**Product:** a remotely driven, tracked bomb disposal robot with an arm and a gripper.

**Who needs it and why**
- Police and army disposal teams, who must inspect, move or disrupt a suspect object without sending a person to it.
- About 40 machines a year.

**What it must do**
- Hold 30 kg in the gripper 1.3 m ahead of the tracks, on level ground.
- Work from the floor up to 2.4 m, and to both sides without turning the tracks.
- Open to at least 250 mm.
- Climb stairs of 40 degrees; drive at 2.5 km/h or more on the flat.
- Run for 3 hours on a charge, from a 24 V system that suits the teams' chargers.
- Take commands and send video by radio, and by a cable of at least 150 m where radio is banned.
- Fire two isolated circuits, behind a key.

**Limits in driving trim**
- Width 760 mm, for house doors.
- Length 2.9 m and height 1.3 m, for the van.
- Mass 400 kg, for the van's ramp.

**Environment and safety**
- Outdoors, in rain, dust and mud: IP54.
- One emergency stop takes power from every drive and holds the arm where it is; control and video stay on.
- The load must not come down when power fails.

**Maker**
- A special-vehicle firm with cutting, folding, welding, machining, printing and finishing in house, and suppliers for castings, forgings, extrusions, gears, mouldings, rubber, electronics and standard drives.

**Design reasoning**

**What 30 kg at arm's length asks**

The load weighs 294 N. I plan for 1.48 m from the tracks to the middle of the grip, which puts it 2.13 m ahead of the shoulder: 626 N m. The arm, boom and hand add an estimated 520, so the shoulder must hold about 1,150 N m. At the elbow the load and the hand ask about 645 N m; the boom's rear end and motor roughly balance the rest.

On a 40 degree stair, 350 kg pulls back with 350 × 9.81 × sin 40° = 2.2 kN, before rolling losses.

**Reach that folds into a van**

A fixed boom of this reach would make the machine about 2.99 m long. A telescope with 390 mm of stroke brings it to 2.60 m. The 50 mm inner tube slides in a ribbed 70 mm outer tube, whose ribs take the wrist's torque. Fully out, about 590 N m bends the inner tube at the nose; its section modulus is 7,245 mm³, so it sees 81 MPa, well within the 240 MPa at which 6061-T6 yields.

Guide friction is about 0.6 kN (4.0 kN of side forces × 0.15). The 16 × 4 screw gives 1.5 kN. Its lead angle is too steep to trust as a lock, so its motor has a brake.

**Jacks instead of geared joints**

A geared shoulder needs more than 1,150 N m, and a brake, in the 84 mm between the turret's cheeks. A 10 kN ball screw jack does it on a lever:

- Shoulder: 1,980 N m with the arm level, 1,690 at 15 degrees down, 1,080 at 85 degrees up. There a level boom asks only about 615.
- Elbow: 740 N m on its shortest lever of 74 mm, against 645.

The price is range: about 100 degrees at each joint. The same jack serves both. The upper arm is a closed box, because the turret twists it when it slews.

**Working to the side**

A turret turns 205 degrees each way on a crossed roller bearing. Its worm gearmotor gives 55 N m × 90/18 = 275, rated 250 after losses, and locks itself. The feed makes a helix of four turns below the bearing, which takes up the twist without a slip ring, and then rises through the bore.

**Stairs: move the hull, not extra tracks**

Flippers outside the tracks would have 35 mm a side before the machine passes 760 mm. I slide the hull 200 mm on the undercarriage instead. About 250 of the 350 kg moves, which shifts the balance by some 140 mm. Two 4 kN screw actuators push it; the hull's share of a 40 degree slope is about 1.8 kN with a load in the gripper.

The shift changes the track's path by up to 51 mm. A spring soft enough to follow that would let the idler back under braking. A self-locking 3 kN actuator therefore sets the idler, and the hull moves only as fast as it follows.

Each track drive gives 60 N m lasting and 200 at its peak. The stair needs about 101 (1.17 kN a side with rolling losses × 86.5 mm), so it is short duty. At 100 rpm the machine does 3.26 km/h.

**A track that keeps its pitch**

Plain rubber would stretch out of step with the sprocket. A ply of endless steel cord lies buried between an inner ply with 98 lugs and an outer ply with 49 cleats. Six twin wheels a side carry the weight. The sprocket is 7075, because the key presses hard on its hub.

**Wrist and fingers**

The full load and the hand ask about 178 N m of the wrist. Its motor gives 18 × 40 × 0.44 = 317 through a worm, so the rating of 200 stands. Roll has 30 N m; 30 kg held 100 mm off the axis asks 29.4, which leaves friction to the short peak of 55.

One worm between two wheels closes both jaws equally and resists being driven back. At 115 N m each jaw presses with 590 N at its tip. With friction of 0.3 on two faces that holds 354 N. Friction grips are sized for twice the load, 589 N, so the tips need rubber faces with a friction of 0.5, to be measured wet.

With a lead angle of 4.8 degrees, vibration could still work that worm loose and drop the load, so the grip motor has a spring-applied brake. Even without friction the jaws would turn the motor with only 2 × 115 / (26 × 200) = 0.044 N m; the brake holds 0.1. It makes the motor 20 mm longer, and the spindle and barrel round it too. The hand is therefore carried only 6 degrees below the boom's line: the elbow can then lower it by about 54 degrees before the tips meet the floor, where a droop of 13 would leave 52. The slip ring's 12 ways just suffice: two each for the motor, the brake, the encoder's supply and data, and the camera's supply and video.

**How forty a year shapes the parts**

Castings would need patterns for dozens of shapes. Hull, turret, arm and rear deck are laser-cut 5052, which folds and welds well. Bearing blocks, housings and clamps are milled or turned from 6061. Gears and worms are steel, turned and hobbed or threaded.

A weldment this size may be 2 mm out. The turret bearing's seat and the four pads for the hull's slides are therefore machined after welding. The shift actuators are pinned at both ends, so they need not lie true.

Motors, jacks, bearings, worm wheels, cameras, radios and the keyed two-channel firing unit are bought.

**Power, stop and cables**

Two 12 V, 85 Ah gel batteries hold 2,040 Wh. The stop button opens the main contactor: drives lose power, brakes close and worms hold, while a separate feed keeps computer and video on. A watchdog does the same if the computer stalls.

Five equal driver boards are spread over hull, turret and boom head, so the upper arm carries only supply, bus, video and two motors' leads. Two hanging cables, one of them coiled, follow the telescope, and the hand's loom makes a full turn round the pitch axis. A reel holds 200 m of fibre, and a moving fairlead lays it in layers.

**Assembly and service**

The hull is welded, machined and painted, then takes slew drive and electronics. Undercarriage, track drives and tracks follow, then turret, arm and jacks. Boom, wrist and gripper are built on the bench and pinned in as one. Batteries and rear deck come last.

To reach the batteries, twelve screws come out and the rear deck lifts with its reel, cameras and masts, on leads with 250 mm of slack.

**Check against the brief**

- 30 kg at 1.3 m ahead: met for the joints, at 1.48 m. The load tips with 462 N m about the front wheels, against roughly 1,700. The grip on smooth objects is missed: bare steel tips hold 354 N of the 589 wanted, until they have rubber faces that are measured wet.
- Floor to 2.4 m: met; the tips touch the floor and reach about 2.9 m.
- Both sides: met, with a limit. At full reach sideways, load and arm take about 1,150 of 1,250 N m of righting moment. The controller weighs the arm by a load pin and stops at two thirds, so 30 kg goes out less far there.
- Opening: met, 334 mm between the fixed tips. Holding a box of 250 mm is missed: there each finger slopes by about 36 degrees, and fixed tips squeeze the box out, as they need a friction of 0.73 (tan 36°). Each must swivel on a pin to lie flat. Pinned at today's front screws, flat tips would leave only about 245 mm with the jaws at 45 degrees, less their rubber, so the jaws open to 50. There half the gap is 47.6 from the middle to the jaw's shaft, plus 101.4 that the pin rises, less 14.6 from pin to face: 269 mm in all, or 261 with 4 mm of rubber on each tip. The tips' pins, and what keeps the tips straight while the jaws are empty, are still to be worked out; then holding such a box is to be tested.
- Stairs: torque met for a short time, 101 N m of the peak 200; balance, tread grip and motor heat to be tested. Lasting torque covers only about 20 degrees. The maker must say how long the motors bear 101 N m; if a flight takes longer, they must be larger.
- Speed: met, 3.26 km/h.
- 3 hours on 24 V: to be tested; it allows an average of 680 W at most, less what gel batteries lose at that rate. Whether the teams' chargers fit the socket and have a gel setting is to be asked of them.
- Radio and cable: both fitted; 200 m of fibre meets the length. Radio range is to be tested.
- Firing circuits: met, two channels and a key.
- Width 689 mm, length 2.60 m, height 1.15 m: met with the cameras facing along the machine. Panned across, they and their leads stand out further.
- Mass: 350 kg estimated, perhaps 20 kg more. That is too close to 400 for an estimate: the parts' weights must be added up before release, and the first machine weighed.
- IP54: to be tested.
- Emergency stop and power failure: every drive loses power, and control and video stay on: met. The turret's worm locks itself, and the brakes of the jaws (0.1 N m against 0.044) and telescope (2.4 kN on its screw, against under 1 kN) hold. For jacks, tracks and wrist no holding force is stated yet. Their makers must confirm 8.7 kN a jack (645 N m / 74 mm), 95 N m a track on the stair and, at the wrist, 178 N m in pitch and 29.4 in roll.

A weak spot stays open: the turret slews the full load at full reach only on slopes up to about 12 degrees. On steeper ones the arm must be drawn in first; the buyer has yet to say if that will do. Battery access means lifting some 30 kg of rear deck, which needs a handle on each side for two people, and a prop at each corner, locked to hull and deck, to hold it while the leads are unplugged. Their places are still to be worked out, as masts and cables crowd the deck's sides where it balances.

**Open points**

The model below doesn't have these yet:
- Swivelling finger tips with rubber faces: they hold up its release.
- Deck handles and props: they can follow, but before delivery.

design.py (build123d, millimetres) builds the pieces and their assembly, and ends with product, the parts list, where each made piece names the folder of its shop programs. Its other words: bodies: what moves as one, the first standing still; joins: how the copies of a body hold; joints: a tree, each at 0 in the pose drawn; loops: pins that close a linkage; couples: gears, screws, belts and cables; cables: drawn only; order: each copy with the way it comes from, and how far; show: about six seconds of the product at work; carries: the load of its use; yearly: how many are made in a year; spec: the ratings, loads, sizes and flows of such a product; drives: what moves each axis; tools: tool points with their payload; unit: two parts of one bought reducer or screw. Part 1 of 5:

FILE: design.py
"""Tracked bomb disposal robot with a turret, a jack-driven arm, a telescopic boom and a two-finger gripper.

x points to the rear and y to the robot's right. Each link of the arm has a frame of its own on its pivot: x forward, y to the left.
"""
import math
from collections import defaultdict
from contextlib import contextmanager

from build123d import *


UP, DOWN, PX, NX, PY, NY = (0, 0, 1), (0, 0, -1), (1, 0, 0), (-1, 0, 0), (0, 1, 0), (0, -1, 0)
SIDES = {"left": -1, "right": 1}


def polar(r, angle):
    return r * math.cos(math.radians(angle)), r * math.sin(math.radians(angle))


def ring(diameter, count, start=0):
    return [polar(diameter / 2, start + 360 * k / count) for k in range(count)]


def grid(xs, ys):
    return [(x, y) for x in xs for y in ys]


def on(z, points):
    return [(x, y, z) for x, y in points]


def pm(a, middle=0):
    return middle - a, middle + a


# Metric screws: pitch, clearance hole, and the socket head's diameter and key
PITCH = {3: 0.5, 4: 0.7, 5: 0.8, 6: 1, 8: 1.25, 10: 1.5, 12: 1.75}
CLEAR = {3: 3.4, 4: 4.5, 5: 5.5, 6: 6.6, 8: 9, 10: 11, 12: 13.5}
HEAD = {3: 5.5, 4: 7, 5: 8.5, 6: 10, 8: 13, 10: 16, 12: 18}
KEY = {3: 2.5, 4: 3, 5: 4, 6: 5, 8: 6, 10: 8, 12: 10}
PRESS, SLIP = 0.04, 0.04  # on a shaft's diameter: added for a press fit, taken off for a sliding one
TIGHT = 0.02  # taken off a bearing's seat in aluminium, N7
RAW, END_PLAY = 0.2, 0.6  # room round a drawn tube, and between a pin's clip and a welded fork
GASKET_T, GASKET_GAP = 2, 1.6  # rubber sheet under the covers, free and squeezed
GLAND_HOLE, SMALL_GLAND_HOLE = 16, 12  # tapped M16 x 1.5 and M12 x 1.5 for cable glands
SWITCH_HOLE = 22.3  # IEC 60947-5-1, in a panel of 1 to 6

# Running gear
WHEEL_PITCH, WHEEL_D, WHEEL_W, WHEEL_GAP = 195, 130, 33, 40
WHEEL_X = [WHEEL_PITCH * (k - 2.5) for k in range(6)]
TRACK_Y, TRACK_W, BAND, CLEAT, CLEATS = 280, 110, 12, 11, 49
LUGS, LUG_H, LUG_L, LUG_W = 2 * CLEATS, 12, (18, 9), (36, 30)  # drive lugs; length and width at root and tip
CORD_W, CORD_T, CORD_AT = 100, 1.5, 6.5  # the ply of endless steel cords; its middle, from the inner face, is the pitch line
INNER_PLY = CORD_AT - CORD_T / 2
WHEEL_Z = WHEEL_D / 2 + BAND + CLEAT
IDLER, IDLER_D = (-390, 380), 100
SPROCKET, SPROCKET_D, SPROCKET_T, RIM_W = (590, 300), 160, 38, 33
POCKETS, POCKET_MOUTH, POCKET_DEEP, POCKET_FLANK = 18, 20.6, 13.5, 15  # three lugs or more lie in them at any shift of the chassis
SPROCKET_SEAT = 15  # the hub's inner face, from the track's middle
RIM_HOLES = ring(108, 6)
BEAM_T, BEAM_LOW, BEAM_TOP = 30, 50, 140
WHEEL_BEARING = 20, 42, 12  # 6004 with a snap ring
WHEEL_SEAT = WHEEL_BEARING[1] - TIGHT
SNAP_RING = 46.3, 2.06, 1.12  # ISO 464: across, from the bearing's face, thick
BEARING_OUT = BEAM_T / 2 + 3.5  # the bearings' outer faces, from the beam's middle: each snap ring stands 0.3 off the beam
HUB_FACE = 28  # the wheel's dished face, from its bearing
GUIDE_D, GUIDE_Y, GUIDE_Z = 40, 130, 110
CROSS_X, CROSS_T, CROSS_SCREWS = 2 * WHEEL_PITCH, 40, pm(15)
SADDLE_X, SADDLE_T, SADDLE_SCREWS, SADDLE_EAR = (-20, 330), 56, pm(18), 22
SEAT, SEAT_STOCK = (60, 35, 27), 3  # four pads under the hull, milled level and reamed for the saddles' dowels in one set-up after welding
SHIFT, SHIFT_Z, SHIFT_EYE = 200, 180, -455
SHIFT_FOOT, SHIFT_LUG_T, SHIFT_FORK = -24, 20, 23  # the actuator's rear pin, from its post
PIN_D, PIN_GRIP, EYE_W = 16, 54, 28
STRUT_ANGLE, STRUT_BLOCK, STRUT_SCREWS, STRUT_GUIDE = 37, 150, grid((165, 205), pm(20)), 163  # along the tensioner, from the idler
PLUNGER_D, PLUNGER_FROM, PLUNGER_PIN = 32, 60, 50
TAKE_UP = -6, 44  # the chassis shift shortens the track's path by up to 51, which the idler takes up in 36
# A self-locking screw in the plunger sets the idler to suit the shift, and trims the track to 900 N on level ground. It is never free: nose down on 45 degrees
# with the rated load it bears 2.3 kN, and at the drive's peak 4.1 kN. Its disc springs give 3 more, or 5 of slack, where a lug needs 20 to leave its pocket.
NUT_TUBE_D, NUT_TUBE_SEAT, NUT_TUBE_PIN, BARREL_FROM, BARREL_END, BARREL_SPIGOT = 24, 76, 84, 110, 240, 16
BARREL_SCREW = BARREL_END - BARREL_SPIGOT / 2
PLUNGER_TO = BARREL_END - BARREL_SPIGOT + TAKE_UP[0]  # the plunger's end stops on the actuator's spigot
TENSIONER_GEAR, TENSIONER_MOTOR = 30, 105  # the gear head's length, and the motor's reach from the screw

# Hull
HULL_IN, SIDE_T, TUB_T, TUB_R, DECK_T = 200, 10, 6, 10, 15
HULL_OUT = HULL_IN + SIDE_T
FLOOR_Z, DECK_Z, NOSE_X, CHIN_X, HEEL_X, TAIL_X, TAIL_Z = 150, 400, -316, -72, 555, 676, 262
DECK_UNDER, FLOOR_TOP = DECK_Z - DECK_T, FLOOR_Z + TUB_T
SEAT_Y, SEAT_Z = HULL_IN - SEAT[1] / 2, FLOOR_Z - SEAT[2]
DRIVE_HOLES = ring(100, 6, 30)
POST_X, POST_T, GUARD_Y, GUARD_SCREWS = 440, 20, 337, (225, 315)
NOSE_SCREWS = [(-240, 352), (-165, 295), (-125, 232)]
RAIL_FROM, RAIL_L, RAIL_SCREWS, RAIL_DROP, STRIP_T = 290, 520, (40, 260, 480), 38, 6
HATCH = 264, -182, 646, 182
HATCH_WINGS = grid((350,), pm(193))
HATCH_SCREWS = HATCH_WINGS + grid((255, 415), pm(193)) + grid((255,), pm(65)) + grid((655,), pm(186) + (-140, 155))
FOAM_T, HATCH_GAP, HATCH_SPACER = 3, 2, 10  # spacers round the screws stop the squeeze at a third
PANEL_FOOT, PANEL_TOP, PANEL_W, PANEL_T = -195, (-274, 456), 310, 3
PANEL_SCREWS = grid((-165,), (-120, 0, 120))
BATTERY, BATTERY_AT, TIE_X = (260, 168, 208), (396, 96), (336, 456)
POSTS, POST_H, MAIN_FUSE = grid(pm(105), (-20,)), 6, (34, 92, 23)  # the terminals, and the fuse block on the positive one
BATTERY_POCKET, BATTERY_FRAME_T, TIE_L = (268, 176), 6, 230  # with its foam liner it takes any case of group 24, up to 260 x 173
VENT_HOLE, TAIL_VENT = 60, 342
COMPUTER, COMPUTER_SCREWS = (70, 305), grid(pm(75), (0,))  # on the side walls
HULL_GLANDS = (POST_X - 25, 316), (-70, 325)  # for the shift actuator and the tensioner
BOSS_H = 12
TRAY_Z, TRAY_T, TRAY_SCREWS = FLOOR_TOP + BOSS_H, 5, grid(pm(70, 60), pm(60))
CONTROLLERS, CONTROLLER_HOLES = grid((175,), pm(125)), grid(pm(55), pm(32))
TRAY_DRIVERS, DRIVER_BOARD, DRIVER_HOLES = {"left": ((30, -125), 0), "right": ((30, 125), 0), "middle": ((206, 0), 90)}, (124, 66), grid(pm(57), pm(21))  # place and turn
POWER_AT, POWER_BOARD, POWER_HOLES = (60, 0), (124, 90), grid(pm(57), pm(40))
CONTACTOR_AT, TILT_SENSOR_AT, SWITCHGEAR_HOLES = (146, 0), (-24, 0), grid((0,), pm(36))
DRIVE_BREAKER_AT, CONTROL_BREAKER_AT = grid((60,), pm(68))
SWITCHGEAR = {"Contactor": (CONTACTOR_AT, 0), "Drive breaker": (DRIVE_BREAKER_AT, 90), "Control breaker": (CONTROL_BREAKER_AT, 90), "Tilt sensor": (TILT_SENSOR_AT, 0)}
BOARD_T, STANDOFF = 1.6, 8
CHANNELS, MOTOR_ROW, ENCODER_ROW, SUPPLY_PLUG = (-29, 0, 29), -27.5, 29, (-55.5, 0)  # the driver board's plugs
LINK_IN, LINK_ON, CAMERA_PLUG = (-46, 14.5), (-36, 14.5), (-48, 29)
BRANCHES, BRANCH_ROW = {"left": -44, "right": -25, "turret": -6, "head": 13, "middle": 32}, -37  # the power board's outputs, each with its breaker
FEED_STUD, RETURN_STUD, CONTROL_PLUG, OUTLETS = (51, -12), (51, -28), (40, 38), grid((-52,), (26.5, 12.5, -1.5))  # and its other terminals
STOP_PLUG, COIL_PLUG, WATCH_PLUG = grid((56,), (30, 20.5, 9.5))
BREAKER_PEGS = [(x - 3, -19) for x in BRANCHES.values()]

# Turret
TURRET_X, DRUM_D, DRUM_LOW, TURRET_Z, TURRET_T, SKIRT_T = 60, 370, 408, 497, 15, 3
SLEW_BEARING, SLEW_INNER, SLEW_OUTER = (160, 295, 35), ring(184, 12, 15), ring(270, 12, 15)
SLEW_MODULE, SLEW_TEETH, SLEW_PINION, SLEW_FACE, SLEW_GEAR_Z = 2.5, 90, 18, 25, 358
SLEW_SEAT, SLEW_REGISTER, DECK_HOLE = 3, SLEW_BEARING[1] + 0.05, 236  # the bearing's recess is milled after welding
SLEW_Z = DECK_Z - SLEW_SEAT
SLEW_CENTRES = SLEW_MODULE * (SLEW_TEETH + SLEW_PINION) / 2
SLEW_MOTOR_Z, SLEW_MOTOR_HOLES, SLEW_PADS = 335, grid(pm(22), pm(30)), grid((-35, -12), pm(72))
SLEW_DOWELS = grid((-23.5,), pm(72))  # they set the gears' centre distance
HUB_HOLES = ring(304, 8)
SHOULDER, CHEEK_IN, CHEEK_T, CHEEK_TOP, CHEEK_REAR = (-15, 742), 42, 15, 820, -105  # in the turret's frame
CHEEK_SCREWS, JACK_FOOT, REEL_STUB = [(42, 622), (-80, 622), (5, 795)], (95, 565), (-48, 782)
LOAD_PIN_HEAD, LOAD_PIN_KEEPER = 26, 30  # the pin at the jack's foot weighs the arm; a screw below it keeps it from turning
PIVOT_D, PIVOT_BUSH, PIVOT_FLATS = 25, 28, pm(29.5)
BOX, BOX_SCREWS, BOX_MOUNT = (160, 85, 50), grid(pm(73), pm(35.5)), grid(pm(25), (0,))
BOX_BOARD, BOX_HOLES, BOX_HOLE_D, OPEN_HOLE = (3.5, 0), grid((-66,), pm(14)), 14, 36  # cable ways, beside the board's end
BOX_GLANDS = [((BOX[0] / 2, 0, 33), PX), ((-BOX[0] / 2, 0, 33), NX), ((0, BOX[1] / 2, 33), PY)]
TURRET_BOX, DRIVE_CAMERA, DRIVE_CAMERA_HOLES = (-22, 543), (122, 98), grid((-36,), pm(15))

# Upper arm, from the shoulder
ARM_IN, ARM_T, ARM_LOW, ARM_TOP, ARM_CROWN, HORN_T = 32, 8, -55, 60, 79, 15
ARM_OUT = ARM_IN + ARM_T
ELBOW, LIFT_EYE, ELBOW_JACK = (670, 130), (630, -48), (95, 42)
ARM_TIE, HOOD_SCREWS = (672, -48), [(150, 5), (245, 5)]
# Floor and roof close the arm to a box, which the turret's 250 N m twists by under 4 at the gripper. The floor rises over the shoulder's jack
WEB_T, WEB_R = 5, 6
FLOOR_LINE, ROOF_LINE = [(0, ARM_LOW), (350, ARM_LOW), (520, -41)], [(460, ARM_CROWN + 2), (70, ARM_CROWN + 2), (12, ARM_TOP + 2)]
FLOOR_SLOT = 288, 96, 26  # middle, length and width: it drains the box, and the elbow jack's motor dips into it
JACK_SHUT, JACK_STROKE, JACK_OFFSET, JACK_ROD = 465, 340, 54, 28

# Boom, from the elbow
BOOM_RISE, BOOM_AXIS, BOOM_D, BOOM_WALL, BOOM_FROM, BOOM_TO = 2, 120, 70, 5, -675, 150
BOOM_SEAT = 61  # the outer tube's ends are bored for the nose bush and the flange
CRANK_L, CRANK_ANGLE, CRANK_T, CRADLE_LOW, CRADLE_T = 125, -42, 12, 25, 20
CRANK = polar(CRANK_L, CRANK_ANGLE)  # the jack's lever is 74 or more all through the elbow's range
CLAMP_X, CLAMP_W, CLAMP_SCREWS, LEVER_Y = (-112, -305), 50, pm(14), 54
CRADLE_HOLES = [(x + along, 0) for x in CLAMP_X for along in CLAMP_SCREWS]
INNER_D, INNER_FROM, TELESCOPE, COLLAR_SCREW_X = 50, -580, 390, 128
RIB, RIB_PLAY, NOSE_BUSH_L, STOP_COLLAR_L = (10, 27), 0.3, 55, 30  # the two ribs in the outer tube: their width, and their crests from the axis
MOTOR_Y, CASE_D, FLANGE_T, CASE_DEEP, BOOM_MODULE, BOOM_TEETH = 78, 96, 42, 100, 1.5, 52
CASE_SPIGOT, CASE_SCREWS, THRUST_BEARING, THRUST_SCREWS = 12, (14, 64), (12, 32, 15.9), ring(44, 4, 45)
THRUST_SEAT, THRUST_RING_T = THRUST_BEARING[1] - TIGHT, 5
BOOM_MOTOR_HOLES, NUT_HOLES, SPIGOT_SCREWS = ring(50, 4, 45), ring(38, 4, 45), ring(BOOM_D, 4, 45)
HEAD_X, HEAD_W, HEAD_SCREWS = 310, 72, pm(22)

# Wrist and gripper
WRIST_X, WRIST_DROOP, WRIST_HALF, WRIST_R = 575, 6, 32, 68
SOCKET_L, SOCKET_HALF = 106, 34
WORM_MODULE, WORM_D, WRIST_TEETH, JAW_TEETH, WORM_FACE = 2.5, 30, 40, 26, 22
WORM_ANGLE = math.degrees(math.asin(WORM_MODULE / WORM_D))
WORM_LEAD = math.pi * WORM_MODULE / math.cos(math.radians(WORM_ANGLE))
WRIST_CENTRES, JAW_CENTRES = (WORM_D / 2 + teeth * WORM_LEAD / (2 * math.pi) for teeth in (WRIST_TEETH, JAW_TEETH))
WORM_FRONT, WORM_REAR, WORM_BORE, WORM_BEARING, CAP_HOLES = 60, -62, 37 - TIGHT, (17, 40, 17.5), grid(pm(18), pm(18))
TAIL_BEARING, WORM_TAIL, WRIST_KEY, JAW_KEY = (20, 37, 9), -42, 32, 45
WRIST_COVER_HOLES, PITCH_MOTOR_HOLES, WRIST_TUBE_SCREWS = ring(122, 6, 30), grid(pm(24), pm(24)), (-80, -96)
YOKE_IN, YOKE_T, YOKE_SCREWS, WRIST_SQUARE = 39, 15, pm(20), 17
ROLL_X, ROLL_DEEP, ROLL_PLATE_T, BARREL_L, BARREL_D = 120, 34, 10, 100, 106
ROLL_MODULE, ROLL_TEETH, ROLL_PINION, ROLL_BEARING = 1.5, 78, 20, (70, 90, 10)
ROLL_CENTRES = ROLL_MODULE * (ROLL_TEETH + ROLL_PINION) / 2
BARREL_X = ROLL_X + ROLL_DEEP + ROLL_PLATE_T
ROLL_CASE_HOLES, BARREL_HOLES, SPINDLE_HOLES = [polar(67.5, a) for a in (35, 145, 215, 325)], ring(98, 6), ring(62, 8, 22.5)
ROLL_MOTOR_HOLES, GRIP_MOTOR_HOLES, GRIP_HOLES = ring(31, 4, 45), ring(40, 4, 45), grid(pm(15), pm(42))
SPINDLE_PILOT, SPINDLE_WAY, SPINDLE_DOWEL, SLIP_RING_HOLES, SLIP_RING_LEAD = 4, (31, 0), (-31, 0), grid((0,), pm(17)), 17
CABLE_SEAL = (5.5, 3, 8)  # outside, bore and length of the sleeve that shuts the spindle's way round the camera's cable
ROLL_GLAND, ROLL_WAY = (72, 0, 9), (10, 5)  # on a flat of the case; the width and depth of the channel from it to the slip ring
JAW_X, GRIP_REAR, GRIP_HALF, GRIP_COVER_T, JAW_OPEN, JAW_SQUARE = 338, -54, 26, 8, 1.5 * 360 / JAW_TEETH, 14
GRIP_COVER_HOLES = grid((-38,), pm(67)) + grid((41,), pm(62)) + grid((0,), pm(91))
GRIP_CAMERA_HOLES = grid((-33, 44), (0,))
FINGER_IN, FINGER_T, FINGER_SPACER, TIP_SCREWS = 36, 8, (72, 18), [(135, -14), (160, -33)]
THRUST_WASHER = 36, 20.1, 1.5  # ISO 6525, between cover and finger plate: it holds the jaw along its shaft
TIP_X, TIP_L, TEETH_PITCH, TIP_VEE = 148, 48, 4, (168, 24, 7)  # the vee for round work: middle, width, depth

# Rear deck
RACK_Z, RACK_T, RACK_FROM, RACK_TO = DECK_Z + HATCH_GAP, 6, 247, 800
RACK_TOP = RACK_Z + RACK_T
PEDESTALS, PEDESTAL = {"left": (515, -160, 200), "right": (575, 165, 232)}, (140, 80, 5)  # x, y, height; section
PEDESTAL_SCREWS, HEAD_HOLES = grid((-57, 0, 57), (-18, -128)) + grid(pm(57), (-73,)), grid(pm(63), pm(32))
PEDESTAL_GLANDS = {"left": (40, 110, 165), "right": (35, 110, 140, 170)}  # below the top
PEDESTAL_BOLTS = grid(pm(45), (22,))  # above the deck; they hold the loom's clips
CHARGE_SOCKET, SOCKET_HOLES, BREATHER = (335, -125), grid(pm(21), pm(21)), (395, 55)
ISOLATOR, ISOLATOR_HOLE, ISOLATOR_DEEP, ISOLATOR_STUDS = (209, 168), 50, 48, grid(pm(13), (0,))  # in the fixed deck, so that no heavy lead goes to the hatch
ISOLATOR_FLANGE, ISOLATOR_SCREWS = 72, ring(62, 3, 48)
STOP_BUTTON, STOP_DEEP = (38, 60), 47  # in the right pedestal's outer wall: from its middle and above the deck; its depth from the wall's face
TILT_Z, YOKE_TOP, CAMERA_PAN, CAMERA_TILT = 74, 78, 30, 9
PAN_PLUG = 84, 22, 34  # the end of the plug on the pan body's back
TRAY_HOLES, CAMERA_HOLES = grid((0,), pm(22)), grid((-72, 62), (0,))
REEL, REEL_Y, REEL_D, REEL_W, REEL_T, REEL_HOLES = (680, 548), -5, 270, 175, 5, ring(110, 4, 45)
UPRIGHT_IN, UPRIGHT_T, REEL_MOTOR_HOLES = REEL_W / 2 + 18, 15, grid(pm(25), pm(25))
# The level wind: a slide under the deck carries the fairlead from flange to flange, one cable's width for each turn of the reel
WIND_X, WIND_STROKE, WIND_TABLE, WIND_H, WIND_DROP, WIND_GLAND = 780, 170, 70, 24, 32, (728, 180)
WIND_END = (WIND_STROKE + WIND_TABLE) / 2
WIND_SCREWS, CARRIAGE_SCREWS, CARRIAGE_T = grid(pm(8), pm(WIND_END + 8)), grid((-8,), pm(28)), 6
FAIRLEAD_X, FAIRLEAD_D, FAIRLEAD_NECK, FAIRLEAD_T, FAIRLEAD_HOLES = -48, 84, 50, 16, ring(68, 3, 60)  # from the slide's axis
THROAT, FLARE = 20, 30  # the throat passes the fibre's plug; the flare is its bend radius
BAR, BAR_D, BAR_HALF = (792, RACK_TOP + 26), 32, 250
MASTS = {"aerial": (-222, -2), "video": (228, -4), "lamp": (176, 4)}  # y, and lean to the rear
MAST_D, MAST_FOOT, MAST_L, STALK_L = 30, 26, 275, 445
MAST_SPIGOT, MAST_SCREW = 23.6, 15


# ---------------------------------------------------------------- features

def level(z):
    return Plane.XY.offset(z)


def rect(x0, y0, x1, y1, r=0):
    return [(x0, y0, r), (x1, y0, r), (x1, y1, r), (x0, y1, r)]


def outline(corners, plane=Plane.XY):
    """A sketch from corners (x, y) or (x, y, radius)."""
    with BuildSketch(plane) as sketch:
        Polygon(*[c[:2] for c in corners], align=None)
        for x, y, *radius in corners:
            if any(radius):
                fillet(sketch.vertices().sort_by_distance((x, y, 0))[0], radius[0])
    return sketch.sketch


def pad(corners, height, plane=Plane.XY, mode=Mode.ADD):
    extrude(outline(corners, plane), height, dir=plane.z_dir, mode=mode)


def cut(corners, height, plane=Plane.XY):
    pad(corners, height, plane, Mode.SUBTRACT)


def boss(points, out, d, height):
    with Locations(*[Plane(p, z_dir=out) for p in points]):
        Cylinder(d / 2, height, align=(Align.CENTER, Align.CENTER, Align.MIN))


def bore(points, out, d, depth):
    """Holes into the face that looks toward out."""
    with Locations(*[Plane(p, z_dir=out) for p in points]):
        Cylinder(d / 2, depth, align=(Align.CENTER, Align.CENTER, Align.MAX), mode=Mode.SUBTRACT)


def tap(points, out, m, depth):
    """Blind tapped holes: the thread, and the tap drill's run-on."""
    bore(points, out, m, depth)
    bore(points, out, round(m - PITCH[m], 1), depth + 2 * PITCH[m])


def sink(points, out, m, depth):
    """Holes for ISO 10642 countersunk screws."""
    with Locations(*[Plane(p, z_dir=out) for p in points]):
        CounterSinkHole(CLEAR[m] / 2, 1.12 * m, depth, 90)


def turned(*steps, mode=Mode.ADD):
    """A revolved section, from corners (diameter, z) or (diameter, z, chamfer)."""
    with BuildSketch(Plane.XZ) as section:
        Polygon(*[(d / 2, z) for d, z, *_ in steps], align=None)
        for d, z, *size in steps:
            if size:
                chamfer(section.vertices().sort_by_distance((d / 2, z, 0))[0], size[0])
    revolve(section.sketch, Axis.Z, mode=mode)


def sleeve(outer, inner, z0, z1, edge=0):
    e = (edge,) if edge else ()
    turned((inner, z0, *e), (outer, z0, *e), (outer, z1, *e), (inner, z1, *e))


def folded(line, t, r):
    """The section of sheet t thick that lies to the left of line, with bends of inner radius r."""
    ways = [(Vector(b) - Vector(a)).normalized() for a, b in zip(line, line[1:])]
    near, far = [], []
    for p, a, b in zip(line, ways[:1] + ways, ways + ways[-1:]):
        q = Vector(p) + Vector(-a.Y - b.Y, a.X + b.X) * t / (1 + a.dot(b))
        radii = (0, 0) if a is b else (r + t, r) if a.cross(b).Z > 0 else (r, r + t)
        near.append((*p, radii[0]))
        far.append((q.X, q.Y, radii[1]))
    return near + far[::-1]


def teeth(module, count, backlash, helix=0, plane=Plane.XY, turn=0, addendum=1):
    """A gear's section, with 20 degree involute teeth and a gap on +x."""
    slant = math.cos(math.radians(helix))
    r, pressure = module * count / slant / 2, math.atan(math.tan(math.radians(20)) / slant)
    base, root, tip = r * math.cos(pressure), r - 1.25 * module, r + addendum * module
    involute = lambda a: math.tan(a) - a
    half = lambda at: math.degrees(math.pi / 2 / count - backlash / 2 / r + involute(pressure) - involute(math.acos(min(base / at, 1))))
    low = max(base, root + 0.3 * module)
    foot = half(low) + math.degrees(0.17 * module / root)
    with BuildLine(mode=Mode.PRIVATE) as tooth:
        for way in (-1, 1):
            Line(polar(root, way * foot), polar(low, way * half(low)))
            ThreePointArc(*[polar(at, way * half(at)) for at in (low, (low + tip) / 2, tip)])
        RadiusArc(polar(tip, -half(tip)), polar(tip, half(tip)), -tip)
        Line(polar(root, foot), polar(root, 360 / count - foot))
    with BuildSketch(plane) as section:
        make_face([edge.rotate(Axis.Z, turn + 360 * (k + 0.5) / count) for k in range(count) for edge in tooth.edges()])
    return section.sketch


def keyway(d, width, to, z0, z1):
    """A hub's bore with its keyway on +x, to DIN 6885."""
    bore([(0, 0, z1)], UP, d, z1 - z0)
    cut(rect(0, -width / 2, to, width / 2), z1 - z0, level(z0))


def keyseat(d, width, depth, z, length, s=1):
    """A shaft's keyseat on +x, or on -x with s = -1, to DIN 6885."""
    with BuildSketch(Plane((s * (d / 2 - depth), 0, z), x_dir=UP, z_dir=(s, 0, 0))) as seat:
        SlotOverall(length, width)
    extrude(seat.sketch, depth + 1, mode=Mode.SUBTRACT)


def square_end(flats, z0, z1):
    with BuildSketch(level(z0)) as waste:
        Circle(2 * flats)
        Rectangle(flats, flats, mode=Mode.SUBTRACT)
    extrude(waste.sketch, z1 - z0, mode=Mode.SUBTRACT)


def obround(d, length, z, height, mode=Mode.ADD):
    with BuildSketch(level(z)) as section:
        SlotCenterPoint((length / 2, 0), (length, 0), d)
    extrude(section.sketch, height, mode=mode)


# ---------------------------------------------------------------- the track's path

ROLLERS = [((WHEEL_X[0], WHEEL_Z), WHEEL_D / 2), ((WHEEL_X[-1], WHEEL_Z), WHEEL_D / 2), (SPROCKET, SPROCKET_D / 2), (IDLER, IDLER_D / 2)]
# the outward direction of each straight run, which leaves the roller of the same index
RUNS = [(math.degrees(math.atan2(b[1] - a[1], b[0] - a[0]) - math.acos((ra - rb) / math.dist(a, b))) + 100) % 360 - 100
        for (a, ra), (b, rb) in zip(ROLLERS, ROLLERS[1:] + ROLLERS[:1])]


def on_roller(k, angle, out=0):
    centre, r = ROLLERS[k % 4]
    return Vector(centre) + Vector(polar(r + out, angle))


RUN_LENGTHS = [(on_roller(k + 1, RUNS[k]) - on_roller(k, RUNS[k])).length for k in range(4)]
WRAPS = [(RUNS[(k + 1) % 4] - RUNS[k]) % 360 for k in range(4)]
WRAP_LENGTHS = [math.radians(WRAPS[k]) * (ROLLERS[(k + 1) % 4][1] + CORD_AT) for k in range(4)]
LUG_PITCH = (sum(RUN_LENGTHS) + sum(WRAP_LENGTHS)) / LUGS
FIRST_LUG = RUN_LENGTHS[0] + WRAP_LENGTHS[0] + RUN_LENGTHS[1]  # where the track meets the sprocket


def on_track(s):
    """A frame on the band's inner face, s along its cords, with x outward."""
    s %= LUGS * LUG_PITCH
    for k in range(4):
        if s <= RUN_LENGTHS[k]:
            return Location(on_roller(k, RUNS[k]) + Vector(polar(s, RUNS[k] + 90)), RUNS[k])
        s -= RUN_LENGTHS[k]
        if s <= WRAP_LENGTHS[k]:
            angle = RUNS[k] + WRAPS[k] * s / WRAP_LENGTHS[k]
            return Location(on_roller(k + 1, angle), angle)
        s -= WRAP_LENGTHS[k]


def seen_in(frame, points):
    return [tuple((frame * Pos(*p)).position)[:2] for p in points]


# Frames in the side view (x, z)
RAIL = Location(on_roller(3, RUNS[2], -STRIP_T), RUNS[2] - 90) * Pos(RAIL_FROM, 0)
STRUT = Location(Vector(IDLER), -STRUT_ANGLE)


# ---------------------------------------------------------------- hull

BOW_TOP = DECK_UNDER - TUB_T * math.cos(math.radians(45))
TUB_LINE = [(CHIN_X + 2 - (BOW_TOP - FLOOR_Z), BOW_TOP), (CHIN_X + 2, FLOOR_Z), (HEEL_X, FLOOR_Z), (TAIL_X - 6, TAIL_Z + 3), (TAIL_X - 6, DECK_UNDER)]


def make_hull_tub():
    with BuildPart() as tub:
        pad(folded(TUB_LINE, TUB_T, TUB_R), 2 * HULL_IN, level(-HULL_IN))
        bore([(TUB_LINE[-1][0], TAIL_VENT, 0)], PX, VENT_HOLE, TUB_T)
    return tub.part


def make_hull_side():
    with BuildPart() as side:
        low = FLOOR_Z - 6
        pad([(NOSE_X, DECK_UNDER), (CHIN_X, low, 10), (HEEL_X + 3, low, 20), (TAIL_X, TAIL_Z, 20), (TAIL_X, DECK_UNDER)], SIDE_T)
        bore(on(SIDE_T, [SPROCKET]), UP, 70.5, SIDE_T)
        bore(on(SIDE_T, seen_in(Pos(*SPROCKET), DRIVE_HOLES)), UP, CLEAR[8], SIDE_T)
        bore(on(SIDE_T, NOSE_SCREWS), UP, 10, SIDE_T)
        bore(on(SIDE_T, seen_in(RAIL, grid(RAIL_SCREWS, (-RAIL_DROP,)))), UP, 6, SIDE_T)
        bore(on(SIDE_T, HULL_GLANDS), UP, GLAND_HOLE, SIDE_T)
    return side.part


def make_deck():
    with BuildPart() as deck:
        pad(rect(NOSE_X, -HULL_OUT, TAIL_X, HULL_OUT, 3), DECK_T)
        cut(rect(*HATCH, 6), DECK_T)
        bore([(TURRET_X, 0, DECK_T)], UP, DECK_HOLE, DECK_T)
        bore([(TURRET_X, 0, DECK_T)], UP, SLEW_REGISTER, SLEW_SEAT)
        bore(on(DECK_T, seen_in(Pos(TURRET_X, 0), SLEW_OUTER)), UP, 10, DECK_T)
        bore(on(DECK_T, seen_in(Pos(TURRET_X - SLEW_CENTRES, 0), SLEW_PADS)), UP, CLEAR[8], DECK_T)
        bore(on(DECK_T, HATCH_SCREWS + PANEL_SCREWS), UP, 6, DECK_T)
        bore(on(DECK_T, seen_in(Pos(TURRET_X - SLEW_CENTRES, 0), SLEW_DOWELS)), UP, 5, DECK_T)
        bore(on(DECK_T, [ISOLATOR]), UP, ISOLATOR_HOLE, DECK_T)
        bore(on(DECK_T, seen_in(Pos(*ISOLATOR), ISOLATOR_SCREWS)), UP, 4, DECK_T)
    return deck.part


def make_drive_post():
    """Stands out from the hull's side, and carries the shift actuator and the sprocket's guard."""
    with BuildPart() as post:
        pad([(HULL_OUT, 158), (GUARD_Y, 158, 12), (GUARD_Y, 335, 8), (HULL_OUT, 335)], POST_T)
        tap([(GUARD_Y, z, POST_T / 2) for z in GUARD_SCREWS], PX, 8, 16)
    return post.part


def make_shift_lug():
    with BuildPart() as lug:
        pad([(0, -22), (0, 22), (SHIFT_FOOT - 18, 18, 17), (SHIFT_FOOT - 18, -18, 17)], SHIFT_LUG_T)
        bore([(SHIFT_FOOT, 0, SHIFT_LUG_T)], UP, PIN_D, SHIFT_LUG_T)
    return lug.part


def make_tray_boss():
    with BuildPart() as stud:
        turned((6, 0), (20, 0, 0.5), (20, BOSS_H, 0.5), (6, BOSS_H))
    return stud.part


def make_battery_frame():
    with BuildPart() as frame:
        long, wide = BATTERY_POCKET[0] / 2, BATTERY_POCKET[1] / 2
        pad(rect(-long - 10, 6 - HULL_IN, long + 10, HULL_IN - 6, 6), BATTERY_FRAME_T)
        for s in SIDES.values():
            cut(rect(-long, s * BATTERY_AT[1] - wide, long, s * BATTERY_AT[1] + wide, 10), BATTERY_FRAME_T)
        cut(rect(TIE_X[0] - BATTERY_AT[0] - 18, -20, TIE_X[1] - BATTERY_AT[0] + 18, 20), BATTERY_FRAME_T)  # round the tie rods' bosses
    return frame.part


def make_battery_liner():  # closed-cell EPDM
    with BuildPart() as liner:
        (long, wide), (case_long, case_wide) = (size / 2 for size in BATTERY_POCKET), (size / 2 for size in BATTERY[:2])
        pad(rect(-long, -wide, long, wide, 10), BATTERY_FRAME_T)
        cut(rect(-case_long, -case_wide, case_long, case_wide, 6), BATTERY_FRAME_T)
        cut(rect(TIE_X[0] - BATTERY_AT[0] - 18, 0, TIE_X[1] - BATTERY_AT[0] + 18, wide + 1), BATTERY_FRAME_T)  # open toward the tie rods
    return liner.part


def make_battery_clamp():
    with BuildPart() as clamp:
        pad(rect(TIE_X[0] - 25, -35, TIE_X[1] + 25, 35, 8), 6)
        bore(on(6, grid(TIE_X, (0,))), UP, CLEAR[6], 6)
    return clamp.part


def make_tray():
    with BuildPart() as tray:
        pad(rect(-42, -168, 245, 168, 10), TRAY_T)
        bore(on(TRAY_T, TRAY_SCREWS), UP, CLEAR[6], TRAY_T)
        for at, turn, holes in [(*where, DRIVER_HOLES) for where in TRAY_DRIVERS.values()] + [(POWER_AT, 0, POWER_HOLES)]:
            bore(on(TRAY_T, seen_in(Pos(*at) * Rot(0, 0, turn), holes)), UP, 3, TRAY_T)
        for at, turn, holes in [(p, 0, CONTROLLER_HOLES) for p in CONTROLLERS] + [(*where, SWITCHGEAR_HOLES) for where in SWITCHGEAR.values()]:
            bore(on(TRAY_T, seen_in(Pos(*at) * Rot(0, 0, turn), holes)), UP, 4, TRAY_T)
    return tray.part


def make_driver_board():
    with BuildPart() as board:
        pad(rect(-DRIVER_BOARD[0] / 2, -DRIVER_BOARD[1] / 2, DRIVER_BOARD[0] / 2, DRIVER_BOARD[1] / 2, 3), BOARD_T)
        bore(on(BOARD_T, DRIVER_HOLES), UP, 3.2, BOARD_T)
    return board.part


def make_power_board():
    with BuildPart() as board:
        pad(rect(-POWER_BOARD[0] / 2, -POWER_BOARD[1] / 2, POWER_BOARD[0] / 2, POWER_BOARD[1] / 2, 3), BOARD_T)
        bore(on(BOARD_T, POWER_HOLES), UP, 3.2, BOARD_T)
        bore(on(BOARD_T, BREAKER_PEGS), UP, 2.4, BOARD_T)
    return board.part


PANEL_LINE, PANEL_R = [PANEL_TOP, (PANEL_FOOT, DECK_Z), (PANEL_FOOT + 48, DECK_Z)], 4


def make_front_panel():
    with BuildPart() as panel:
        pad(folded(PANEL_LINE, PANEL_T, PANEL_R), PANEL_W, level(-PANEL_W / 2))
        bore([(x, DECK_Z + PANEL_T, y) for x, y in PANEL_SCREWS], PY, CLEAR[6], PANEL_T)
    return panel.part


def bent_rod(corners, d, radius):
    with BuildLine() as path:
        FilletPolyline(*corners, radius=radius)
    with BuildSketch(Plane(corners[0], z_dir=Vector(corners[1]) - Vector(corners[0]))) as section:
        Circle(d / 2)
    sweep(section.sketch, path.line)


FRAME_D, FRAME_R = 12, 27
FRAME_PATH = [(x, y * (PANEL_W + FRAME_D) / 2, 0) for x, y in [(-85, -1), (FRAME_R, -1), (FRAME_R, 1), (-85, 1)]]


def make_panel_frame():
    with BuildPart() as frame:
        bent_rod(FRAME_PATH, FRAME_D, FRAME_R)
    return frame.part


# ---------------------------------------------------------------- undercarriage

def make_saddle_seat():  # z = 0 is the face on the hull
    with BuildPart() as seat:
        long, wide, high = SEAT
        pad(rect(-long / 2, -wide / 2, long / 2, wide / 2), high)
        tap(on(high, grid(SADDLE_SCREWS, (0,))), UP, 10, 20)
        bore([(0, 0, high)], UP, 8, 14)
    return seat.part


def make_saddle():
    """Only its two ears touch the hull, so the weldment may be 2 out in any direction."""
    with BuildPart() as saddle:
        seat, end = SEAT_Z - GUIDE_Z, HULL_IN - 3
        half = [(60, 0, 15), (90, -32, 10), (160, -32, 10), (160, seat - SADDLE_EAR, 9.5), (end, seat - SADDLE_EAR, 3), (end, seat, 3), (158, seat, 9.5), (139, 32, 10)]
        pad(half + [(-x, z, r) for x, z, r in half[::-1]], SADDLE_T)
        bore(on(SADDLE_T, grid(pm(GUIDE_Y), (0,))), UP, GUIDE_D + 4, SADDLE_T)
        for y in pm(SEAT_Y):
            bore([(y, seat, SADDLE_T / 2 + x) for x in SADDLE_SCREWS], PY, CLEAR[10], SADDLE_EAR)
            bore([(y, seat, SADDLE_T / 2)], PY, 8, SADDLE_EAR)
    return saddle.part


def make_guide_shaft():
    with BuildPart() as shaft:
        end = CROSS_X - CROSS_T / 2
        half = [(25 - SLIP, end + 14, 1), (25 - SLIP, end), (GUIDE_D - SLIP, end, 1.5)]
        turned((0, -end - 14), *[(d, -z, *c) for d, z, *c in half], *half[::-1], (0, end + 14))
        for way in (-1, 1):
            tap([(0, 0, way * (end + 14))], (0, 0, way), 12, 28)
    return shaft.part


def make_cross_member():
    with BuildPart() as member:
        end = TRACK_Y - BEAM_T / 2
        pad(rect(-end, -30, end, 30, 3), CROSS_T)
        bore(on(CROSS_T, grid(pm(GUIDE_Y), (0,))), UP, 25, 15)
        bore(on(CROSS_T, grid(pm(GUIDE_Y), (0,))), UP, CLEAR[12], CROSS_T)
        for s in SIDES.values():
            tap([(s * end, z, CROSS_T / 2) for z in CROSS_SCREWS], (s, 0, 0), 10, 23)
    return member.part


def make_wheel_beam():
    with BuildPart() as beam:
        end, ear = WHEEL_X[-1] + 37, SHIFT_Z + 19
        pad([(-end, BEAM_LOW, 36), (end, BEAM_LOW, 36), (end, BEAM_TOP, 45), (SHIFT_EYE + 19, BEAM_TOP, 12), (SHIFT_EYE + 19, ear, 6),
             (SHIFT_EYE - 17, ear, 16), (SHIFT_EYE - 26, BEAM_TOP, 12), (-end, BEAM_TOP - 14, 30)], BEAM_T)
        bore(on(BEAM_T, grid(WHEEL_X, (WHEEL_Z,))), UP, WHEEL_SEAT, BEAM_T)
        bore(on(BEAM_T, grid(pm(CROSS_X), [GUIDE_Z + z for z in CROSS_SCREWS])), UP, CLEAR[10], BEAM_T)
        bore([(SHIFT_EYE, SHIFT_Z, BEAM_T)], UP, PIN_D, BEAM_T)
    return beam.part


def make_axle():
    with BuildPart() as axle:
        seat, end = BEARING_OUT - WHEEL_BEARING[2], BEARING_OUT + 19
        half = [(20 - SLIP, end, 1), (20 - SLIP, BEARING_OUT), (20, BEARING_OUT), (20, seat), (25, seat)]
        turned((0, -end), *[(d, -z, *c) for d, z, *c in half], *half[::-1], (0, end))
        for way in (-1, 1):
            tap([(0, 0, way * end)], (0, 0, way), 10, 19)
    return axle.part


def wheel_disc(d):
    back = WHEEL_GAP / 2 - BEARING_OUT
    face = back + WHEEL_W
    turned((20, 0, 0.5), (27, 0), (27, back), (d, back, 3), (d, face, 2), (d - 22, face), (d - 34, HUB_FACE), (CLEAR[10], HUB_FACE), (CLEAR[10], 20), (20, 20))


def make_road_wheel():
    with BuildPart() as wheel:
        wheel_disc(WHEEL_D)
    return wheel.part


def make_idler_wheel():
    with BuildPart() as wheel:
        wheel_disc(IDLER_D)
    return wheel.part


def clevis_pin(grip):
    """Headed, with the groove of a DIN 6799 clip 12."""
    d, groove = PIN_D - SLIP, -grip - END_PLAY
    turned((0, 3), (22, 3, 1), (22, 0), (d, 0), (d, groove), (12, groove), (12, groove - 1.4), (d, groove - 1.4), (d, groove - 3, 0.6), (0, groove - 3))


def make_clevis_pin():
    with BuildPart() as pin:
        clevis_pin(PIN_GRIP)
    return pin.part


# ---------------------------------------------------------------- track drive

def band(inner, outer, width):
    """The section that follows the track's path between two heights above the rollers."""
    with BuildSketch(level(-width / 2)) as section:
        for out, mode in ((outer, Mode.ADD), (inner, Mode.SUBTRACT)):
            with BuildLine() as edge:
                for k in range(4):
                    Line(on_roller(k, RUNS[k], out), on_roller(k + 1, RUNS[k], out))
                    ThreePointArc(*[on_roller(k + 1, RUNS[k] + f * WRAPS[k], out) for f in (0, 0.5, 1)])
            make_face(edge.edges(), mode=mode)
    return section.sketch


def make_track_cord():  # 60 turns side by side, drawn as one ply
    with BuildPart() as cord:
        extrude(band(*pm(CORD_T / 2, CORD_AT), CORD_W), CORD_W, dir=UP)
    return cord.part


def make_track():
    with BuildPart() as lug:  # it drives by its flanks, and guides by its sides; its root runs on into the band
        long, wide = ([(x, way * (root + (root - tip) * x / LUG_H) / 2) for x, way in ((-LUG_H, -1), (3, -1), (3, 1), (-LUG_H, 1))] for root, tip in (LUG_L, LUG_W))
        pad([(x, y, 3 * (x < 0)) for x, y in long], TRACK_W, level(-TRACK_W / 2))
        pad(wide, 2 * LUG_PITCH, Plane.XZ.offset(-LUG_PITCH), Mode.INTERSECT)
    with BuildPart() as track:
        extrude(band(0, INNER_PLY, TRACK_W), TRACK_W, dir=UP)
        with Locations(*[on_track(FIRST_LUG + k * LUG_PITCH) for k in range(LUGS)]):
            add(lug.part)
    return track.part


def make_track_tread():
    """Cured on to the inner ply, it buries the cord on all sides."""
    with BuildPart() as tread:
        extrude(band(INNER_PLY, BAND, TRACK_W), TRACK_W, dir=UP)
        with BuildSketch(level(-TRACK_W / 2)):  # cleats
            with Locations(*[on_track(FIRST_LUG + (2 * k + 1) * LUG_PITCH) for k in range(CLEATS)]):
                Polygon((BAND - 4, -19), (BAND + CLEAT, -9), (BAND + CLEAT, 9), (BAND - 4, 19), align=None)
        extrude(amount=TRACK_W)
        add(make_track_cord(), mode=Mode.SUBTRACT)
    return tread.part


def make_sprocket():
    with BuildPart() as sprocket:
        rim, half = SPROCKET_D / 2, lambda x: POCKET_MOUTH / 2 + x * math.tan(math.radians(POCKET_FLANK))
        pocket = outline([(-POCKET_DEEP, -half(-POCKET_DEEP), 5.5), (2, -half(2)), (2, half(2)), (-POCKET_DEEP, half(-POCKET_DEEP), 5.5)])
        with BuildSketch() as wheel:
            Circle(rim)
            with PolarLocations(rim, POCKETS):
                add(pocket, mode=Mode.SUBTRACT)
            fillet(wheel.vertices().filter_by(lambda v: math.hypot(v.X, v.Y) > rim - 0.1), 2)
        extrude(amount=SPROCKET_T)
        bore([(0, 0, SPROCKET_T)], UP, 56, SPROCKET_T / 2 - SPROCKET_SEAT)  # for the shaft's sleeve
        keyway(30, 8, 18.3, 0, SPROCKET_T)
        bore(on(SPROCKET_T, RIM_HOLES), UP, 6, SPROCKET_T)
    return sprocket.part


def make_sprocket_rim():
    with BuildPart() as rim:
        turned((86, 0, 0.5), (SPROCKET_D, 0, 2), (SPROCKET_D, RIM_W, 1), (140, RIM_W, 1), (140, 6), (86, 6))
        bore(on(6, RIM_HOLES), UP, CLEAR[6], 6)
    return rim.part


def make_drive_housing():
    with BuildPart() as housing:
        seat = 55 - TIGHT
        turned((seat, -SIDE_T + 1, 0.5), (70, -SIDE_T + 1, 1), (70, 0), (122, 0, 0.5), (122, 10, 1), (76, 10), (76, 48, 1), (seat, 48, 1), (seat, 25), (48, 25), (48, 8), (seat, 8))
        bore(on(10, DRIVE_HOLES), UP, CLEAR[8], 10)
    return housing.part


DRIVE_KEYS = -30, TRACK_Y - HULL_OUT - 0.5  # along the shaft, from the hull's outer face


def make_drive_shaft():
    with BuildPart() as shaft:
        end = TRACK_Y + SPROCKET_T / 2 - HULL_OUT - 1
        turned((0, -46), (30 - SLIP, -46, 1), (30 - SLIP, -9), (38, -9), (38, -5), (30, -5), (30, 38), (30 - SLIP, 38), (30 - SLIP, end, 1), (0, end))
        for z in DRIVE_KEYS:
            keyseat(30, 8, 4, z, 25)
        tap([(0, 0, end)], UP, 12, 24)
    return shaft.part


def make_drive_sleeve():
    with BuildPart() as spacer:
        sleeve(38, 30.1, 0, 17, 0.5)
    return spacer.part


def make_sprocket_guard():
    with BuildPart() as guard:
        x, z = SPROCKET
        pad([(POST_X, 208, 6), (x + 35, 208, 40), (x + 92, z - 15, 60), (x + 70, z + 86, 62), (POST_X + 40, z + 90, 10), (POST_X, 340, 10)], 3)
        bore([(x, z, 3)], UP, 132, 3)
        bore(on(3, grid((POST_X + POST_T / 2,), GUARD_SCREWS)), UP, CLEAR[8], 3)
    return guard.part


def make_nose_plate():
    with BuildPart() as plate:
        pad([(-296, 372, 6), (-228, 372, 10), (-108, 290, 10), (-108, 205, 6), (-245, 205, 10), (-296, 272, 10)], 10)
        bore(on(10, NOSE_SCREWS + seen_in(STRUT, STRUT_SCREWS)), UP, CLEAR[10], 10)
    return plate.part


BLOCK_FOOT, BLOCK_TOP, BLOCK_L = TRACK_Y - HULL_OUT - 10, 33, 72

def make_tensioner_block():
    with BuildPart() as block:
        pad([(-BLOCK_FOOT, -32), (BLOCK_TOP, -32, 24), (BLOCK_TOP, 32, 24), (-BLOCK_FOOT, 32)], BLOCK_L)
        bore([(0, 0, BLOCK_L)], UP, 48, BLOCK_L)
        tap([(-BLOCK_FOOT, y, z - STRUT_BLOCK) for z, y in STRUT_SCREWS], NX, 10, 23)
        bore([(BLOCK_TOP, 0, STRUT_GUIDE - STRUT_BLOCK)], PX, 10, 11)
    return block.part


def make_tensioner_barrel():
    with BuildPart() as barrel:
        d = 48 + 2 * PRESS
        turned((PLUNGER_D, BARREL_FROM, 1), (55, BARREL_FROM, 2), (55, STRUT_BLOCK), (d, STRUT_BLOCK), (d, BARREL_END, 1.5), (PLUNGER_D, BARREL_END, 1))
        bore([(d / 2, 0, STRUT_GUIDE)], PX, CLEAR[10], 10)
        for s in SIDES.values():
            bore([(s * d / 2, 0, BARREL_SCREW)], (s, 0, 0), CLEAR[6], 10)
    return barrel.part


GUIDE_SLOT = STRUT_GUIDE + sum(TAKE_UP) / 2, TAKE_UP[1] - TAKE_UP[0] + 9  # its middle and length: the dog screw only keeps the plunger from turning


def make_tensioner_plunger():
    with BuildPart() as plunger:
        d = PLUNGER_D - 2 * SLIP
        turned((0, PLUNGER_FROM - 20), (20 + PRESS, PLUNGER_FROM - 20, 1), (20 + PRESS, PLUNGER_FROM), (d, PLUNGER_FROM, 0.5), (d, PLUNGER_TO, 1), (25, PLUNGER_TO, 0.5), (25, NUT_TUBE_SEAT), (0, NUT_TUBE_SEAT))
        keyseat(PLUNGER_D, 7.2, 5, *GUIDE_SLOT)
        bore([(0, PLUNGER_D / 2, NUT_TUBE_PIN)], PY, 6, PLUNGER_D)
        bore([(11, 0, PLUNGER_PIN)], PX, 6, 22)
    return plunger.part


def make_idler_head():
    """Carries the idler's bearings; its tail clears stones from between the two discs."""
    with BuildPart() as head:
        pad([(-31, 31, 30), (-31, -24, 24), (108, -104, 8), (122, -88, 8), (40, -22, 7), (PLUNGER_FROM, -18), (PLUNGER_FROM, 20), (20, 31, 30)], BEAM_T)
        bore([(0, 0, BEAM_T)], UP, WHEEL_SEAT, BEAM_T)
        bore([(PLUNGER_FROM, 0, BEAM_T / 2)], PX, 20, 23)
        bore([(PLUNGER_PIN, 0, BEAM_T)], UP, 6, BEAM_T)
    return head.part


RAIL_LEG, RAIL_WALL, STRIP_MID = 50, 5, 34


def make_track_rail():
    with BuildPart() as rail:
        pad([(0, 0), (RAIL_LEG, 0), (RAIL_LEG, RAIL_WALL), (RAIL_WALL, RAIL_WALL), (RAIL_WALL, RAIL_LEG), (0, RAIL_LEG)], RAIL_L)
        bore([(0, RAIL_DROP, z) for z in RAIL_SCREWS], NX, CLEAR[6], RAIL_WALL)
        bore([(STRIP_MID, 0, z) for z in RAIL_SCREWS], NY, 5, RAIL_WALL)
    return rail.part


def make_wear_strip():
    with BuildPart() as strip:
        pad(rect(0, -15, RAIL_L, 15, 6), STRIP_T)
        sink(on(STRIP_T, grid(RAIL_SCREWS, (0,))), UP, 5, STRIP_T)
    return strip.part


# ---------------------------------------------------------------- turret

def make_slew_gear():
    with BuildPart() as gear:
        top = SLEW_Z - SLEW_GEAR_Z
        extrude(teeth(SLEW_MODULE, SLEW_TEETH, 0.15), SLEW_FACE)
        turned((130, SLEW_FACE), (205, SLEW_FACE), (205, top, 0.5), (160 - SLIP, top), (160 - SLIP, top + 4, 1), (130, top + 4))
        turned((0, 0), (142, 0), (140, 1), (140, top + 3), (142, top + 4), (0, top + 4), mode=Mode.SUBTRACT)
        bore(on(top, SLEW_INNER[::2]), UP, CLEAR[10], top)
    return gear.part


def make_slew_pinion():
    with BuildPart() as pinion:
        extrude(teeth(SLEW_MODULE, SLEW_PINION, 0.15), SLEW_FACE)
        keyway(18, 6, 11.8, 0, SLEW_FACE)
    return pinion.part


def make_slew_bracket():
    with BuildPart() as bracket:
        high = DECK_UNDER - SLEW_MOTOR_Z
        pad(rect(-46, -84, 30, 84, 8), 12)
        for s in SIDES.values():
            pad(rect(-46, s * 60, -1, s * 84, 8), high)
        bore([(0, 0, 12)], UP, 40, 12)
        bore(on(12, SLEW_MOTOR_HOLES), UP, CLEAR[6], 12)
        tap(on(high, SLEW_PADS), UP, 8, 20)
        bore(on(high, SLEW_DOWELS), UP, 5, 14)
    return bracket.part


HUB_H = TURRET_Z - TURRET_T - SLEW_Z - SLEW_BEARING[2]


def make_turret_hub():
    with BuildPart() as hub:
        turned((130, -4, 1), (160 - SLIP, -4, 1), (160 - SLIP, 0), (208, 0, 0.5), (208, HUB_H - 18), (325, HUB_H - 18, 1), (325, HUB_H, 1), (206, HUB_H, 1), (206, HUB_H - 12), (130, HUB_H - 12, 3))
        bore(on(HUB_H, SLEW_INNER), UP, CLEAR[10], HUB_H)
        bore(on(HUB_H, HUB_HOLES), UP, 10, 18)
    return hub.part


def make_turret_plate():
    with BuildPart() as plate:
        sleeve(DRUM_D - 2 * SKIRT_T, GLAND_HOLE, 0, TURRET_T)
        sink(on(TURRET_T, HUB_HOLES), UP, 10, TURRET_T)
        bore(on(TURRET_T, seen_in(Pos(*DRIVE_CAMERA), DRIVE_CAMERA_HOLES)), UP, 5, TURRET_T)
    return plate.part


SKIRT_H = TURRET_Z - 4 - DRUM_LOW


def make_turret_skirt():
    with BuildPart() as skirt:
        sleeve(DRUM_D, DRUM_D - 2 * SKIRT_T, 0, SKIRT_H)
    return skirt.part


CHEEK_WAYS = seen_in(Pos(*TURRET_BOX) * Rot(0, 0, 180), BOX_HOLES)


def cheek_outline(low):
    return [(CHEEK_REAR, low), (60, low), (60, CHEEK_TOP, 25), (CHEEK_REAR, CHEEK_TOP, 80)]


def make_cheek():
    with BuildPart() as cheek:
        pad(cheek_outline(TURRET_Z), CHEEK_T)
        bore(on(CHEEK_T, [SHOULDER]), UP, PIVOT_BUSH, CHEEK_T)
        bore(on(CHEEK_T, CHEEK_SCREWS + [REEL_STUB]), UP, 8, CHEEK_T)
        bore(on(CHEEK_T, seen_in(Pos(*TURRET_BOX), BOX_MOUNT)), UP, 6, CHEEK_T)
        bore(on(CHEEK_T, CHEEK_WAYS), UP, BOX_HOLE_D + 3, CHEEK_T)
    return cheek.part


def make_cheek_cover():
    with BuildPart() as cover:
        pad(cheek_outline(TURRET_BOX[1] + BOX[1] / 2 + 4), 3)
        bore(on(3, CHEEK_SCREWS + [REEL_STUB]), UP, CLEAR[8], 3)
    return cover.part


def make_cheek_web():
    with BuildPart() as web:
        pad(rect(-CHEEK_IN, TURRET_Z, CHEEK_IN, 660), 10)
        bore([(0, 545, 10)], UP, 30, 10)
    return web.part


HANDLE_D, HANDLE_R, HANDLE_PATH = 10, 20, [(0, -38, 0), (34, -38, 0), (34, 38, 0), (0, 38, 0)]


def make_handle():
    with BuildPart() as handle:
        bent_rod(HANDLE_PATH, HANDLE_D, HANDLE_R)
    return handle.part


def make_jack_lug():
    with BuildPart() as lug:
        x, z = JACK_FOOT
        pad([(x - 30, TURRET_Z), (x + 22, TURRET_Z), (x + 19, z + 19, 18), (x - 19, z + 19, 18)], CRANK_T)
        bore([(x, z, CRANK_T)], UP, PIN_D, CRANK_T)
        bore([(x, z - LOAD_PIN_KEEPER, CRANK_T)], UP, 5, CRANK_T)
    return lug.part


BOX_OUTLINE = rect(-BOX[0] / 2, -BOX[1] / 2, BOX[0] / 2, BOX[1] / 2, 7)
BOX_ROOM = [(sx * (BOX[0] / 2 - x), sy * (BOX[1] / 2 - y), r) for sx, sy in ((1, -1), (1, 1), (-1, 1), (-1, -1)) for x, y, r in [(4, 14, 8.5), (14, 14, 1), (14, 4, 8.5)][::sx * sy]]


def make_junction_box():
    with BuildPart() as box:
        deep = BOX[2]
        pad(BOX_OUTLINE, deep)
        cut(BOX_ROOM, deep, level(8))
        tap(on(deep, BOX_SCREWS), UP, 4, 10)
        bore(on(8, seen_in(Pos(*BOX_BOARD), DRIVER_HOLES)), UP, 3, 8)
        bore(on(8, BOX_MOUNT), UP, CLEAR[6], 8)
        bore(on(8, BOX_HOLES), UP, BOX_HOLE_D, 8)
        for at, out in BOX_GLANDS:
            bore([at], out, GLAND_HOLE, 4)
    return box.part


def make_box_gasket():
    with BuildPart() as gasket:
        pad(BOX_OUTLINE, GASKET_T)
        cut(BOX_ROOM, GASKET_T)
        bore(on(GASKET_T, BOX_SCREWS), UP, CLEAR[4], GASKET_T)
    return gasket.part


def make_box_lid():
    with BuildPart() as lid:
        pad(BOX_OUTLINE, 3)
        bore(on(3, BOX_SCREWS), UP, CLEAR[4], 3)
    return lid.part


SPOOL_FROM, SPOOL_L = 12, 92


def make_wire_spool():
    with BuildPart() as spool:
        turned((20, 0, 0.5), (130, 0, 1), (130, 5), (96, 5), (96, SPOOL_L - 5), (130, SPOOL_L - 5), (130, SPOOL_L, 1), (20, SPOOL_L, 0.5))
    return spool.part


def make_spool_axle():
    with BuildPart() as axle:
        head = SPOOL_FROM + SPOOL_L
        turned((CLEAR[8], 0), (19.8, 0, 1), (19.8, head), (30, head), (30, head + 4, 1), (14, head + 4, 0.5), (14, 48), (CLEAR[8], 48))
    return axle.part


def make_spool_spacer():
    with BuildPart() as spacer:
        sleeve(30, 20, 0, SPOOL_FROM - 2, 0.5)
    return spacer.part


# ---------------------------------------------------------------- upper arm

def make_arm_side():
    with BuildPart() as side:
        pad([(-55, ARM_LOW, 50), (540, ARM_LOW, 40), (625, -78, 30), (692, -70, 15), (692, ARM_TOP, 15), (560, ARM_TOP, 40), (ROOF_LINE[0][0] + 10, ARM_CROWN, 40),
             (ROOF_LINE[1][0], ARM_CROWN, 10), (ROOF_LINE[2][0], ARM_TOP), (-55, ARM_TOP, 50)], ARM_T)
        bore([(0, 0, ARM_T)], UP, PIVOT_D, ARM_T)
        bore(on(ARM_T, [LIFT_EYE, ELBOW_JACK]), UP, PIN_D, ARM_T)
        bore(on(ARM_T, HOOD_SCREWS), UP, 5, ARM_T)
    return side.part


def make_arm_horn():
    with BuildPart() as horn:
        x, z = ELBOW
        pad([(360, 66, 6), (595, -55, 30), (640, -98, 20), (682, -98, 12), (712, -20, 30), (712, 45, 15), (x + 27, 70, 15), (x + 27, z + 27, 26), (x - 27, z + 27, 26), (x - 55, 66, 20)], HORN_T)
        bore(on(HORN_T, [ELBOW]), UP, PIVOT_BUSH, HORN_T)
        bore(on(HORN_T, [LIFT_EYE]), UP, PIN_D, HORN_T)
    return horn.part


def make_arm_floor():
    with BuildPart() as floor:
        pad(folded(FLOOR_LINE, WEB_T, WEB_R), 2 * ARM_IN, level(-ARM_IN))
        with BuildSketch(Plane((FLOOR_SLOT[0], ARM_LOW, 0), x_dir=PX, z_dir=PY)):
            SlotOverall(*FLOOR_SLOT[1:])
        extrude(amount=WEB_T, mode=Mode.SUBTRACT)
    return floor.part


def make_arm_roof():
    with BuildPart() as roof:
        pad(folded(ROOF_LINE, WEB_T, WEB_R), 2 * ARM_IN, level(-ARM_IN))
    return roof.part


def make_arm_tie():
    with BuildPart() as tie:
        sleeve(25, 0, -ARM_IN, ARM_IN)
    return tie.part


def make_pin_boss():
    with BuildPart() as stub:
        sleeve(35, PIN_D, 0, ARM_IN - EYE_W / 2 - 0.5)
    return stub.part


HOOD_T, HOOD_R = 1, 1.5  # with its paint it is thinner than the shoulder bushes' flanges, so it passes clear between the cheeks
HOOD_HALF = ARM_OUT + HOOD_T
HOOD_TOP = ROOF_LINE[0][1] + HOOD_T + 0.5
HOOD_LINE = [(HOOD_HALF, -12), (HOOD_HALF, HOOD_TOP), (-HOOD_HALF, HOOD_TOP), (-HOOD_HALF, -12)]
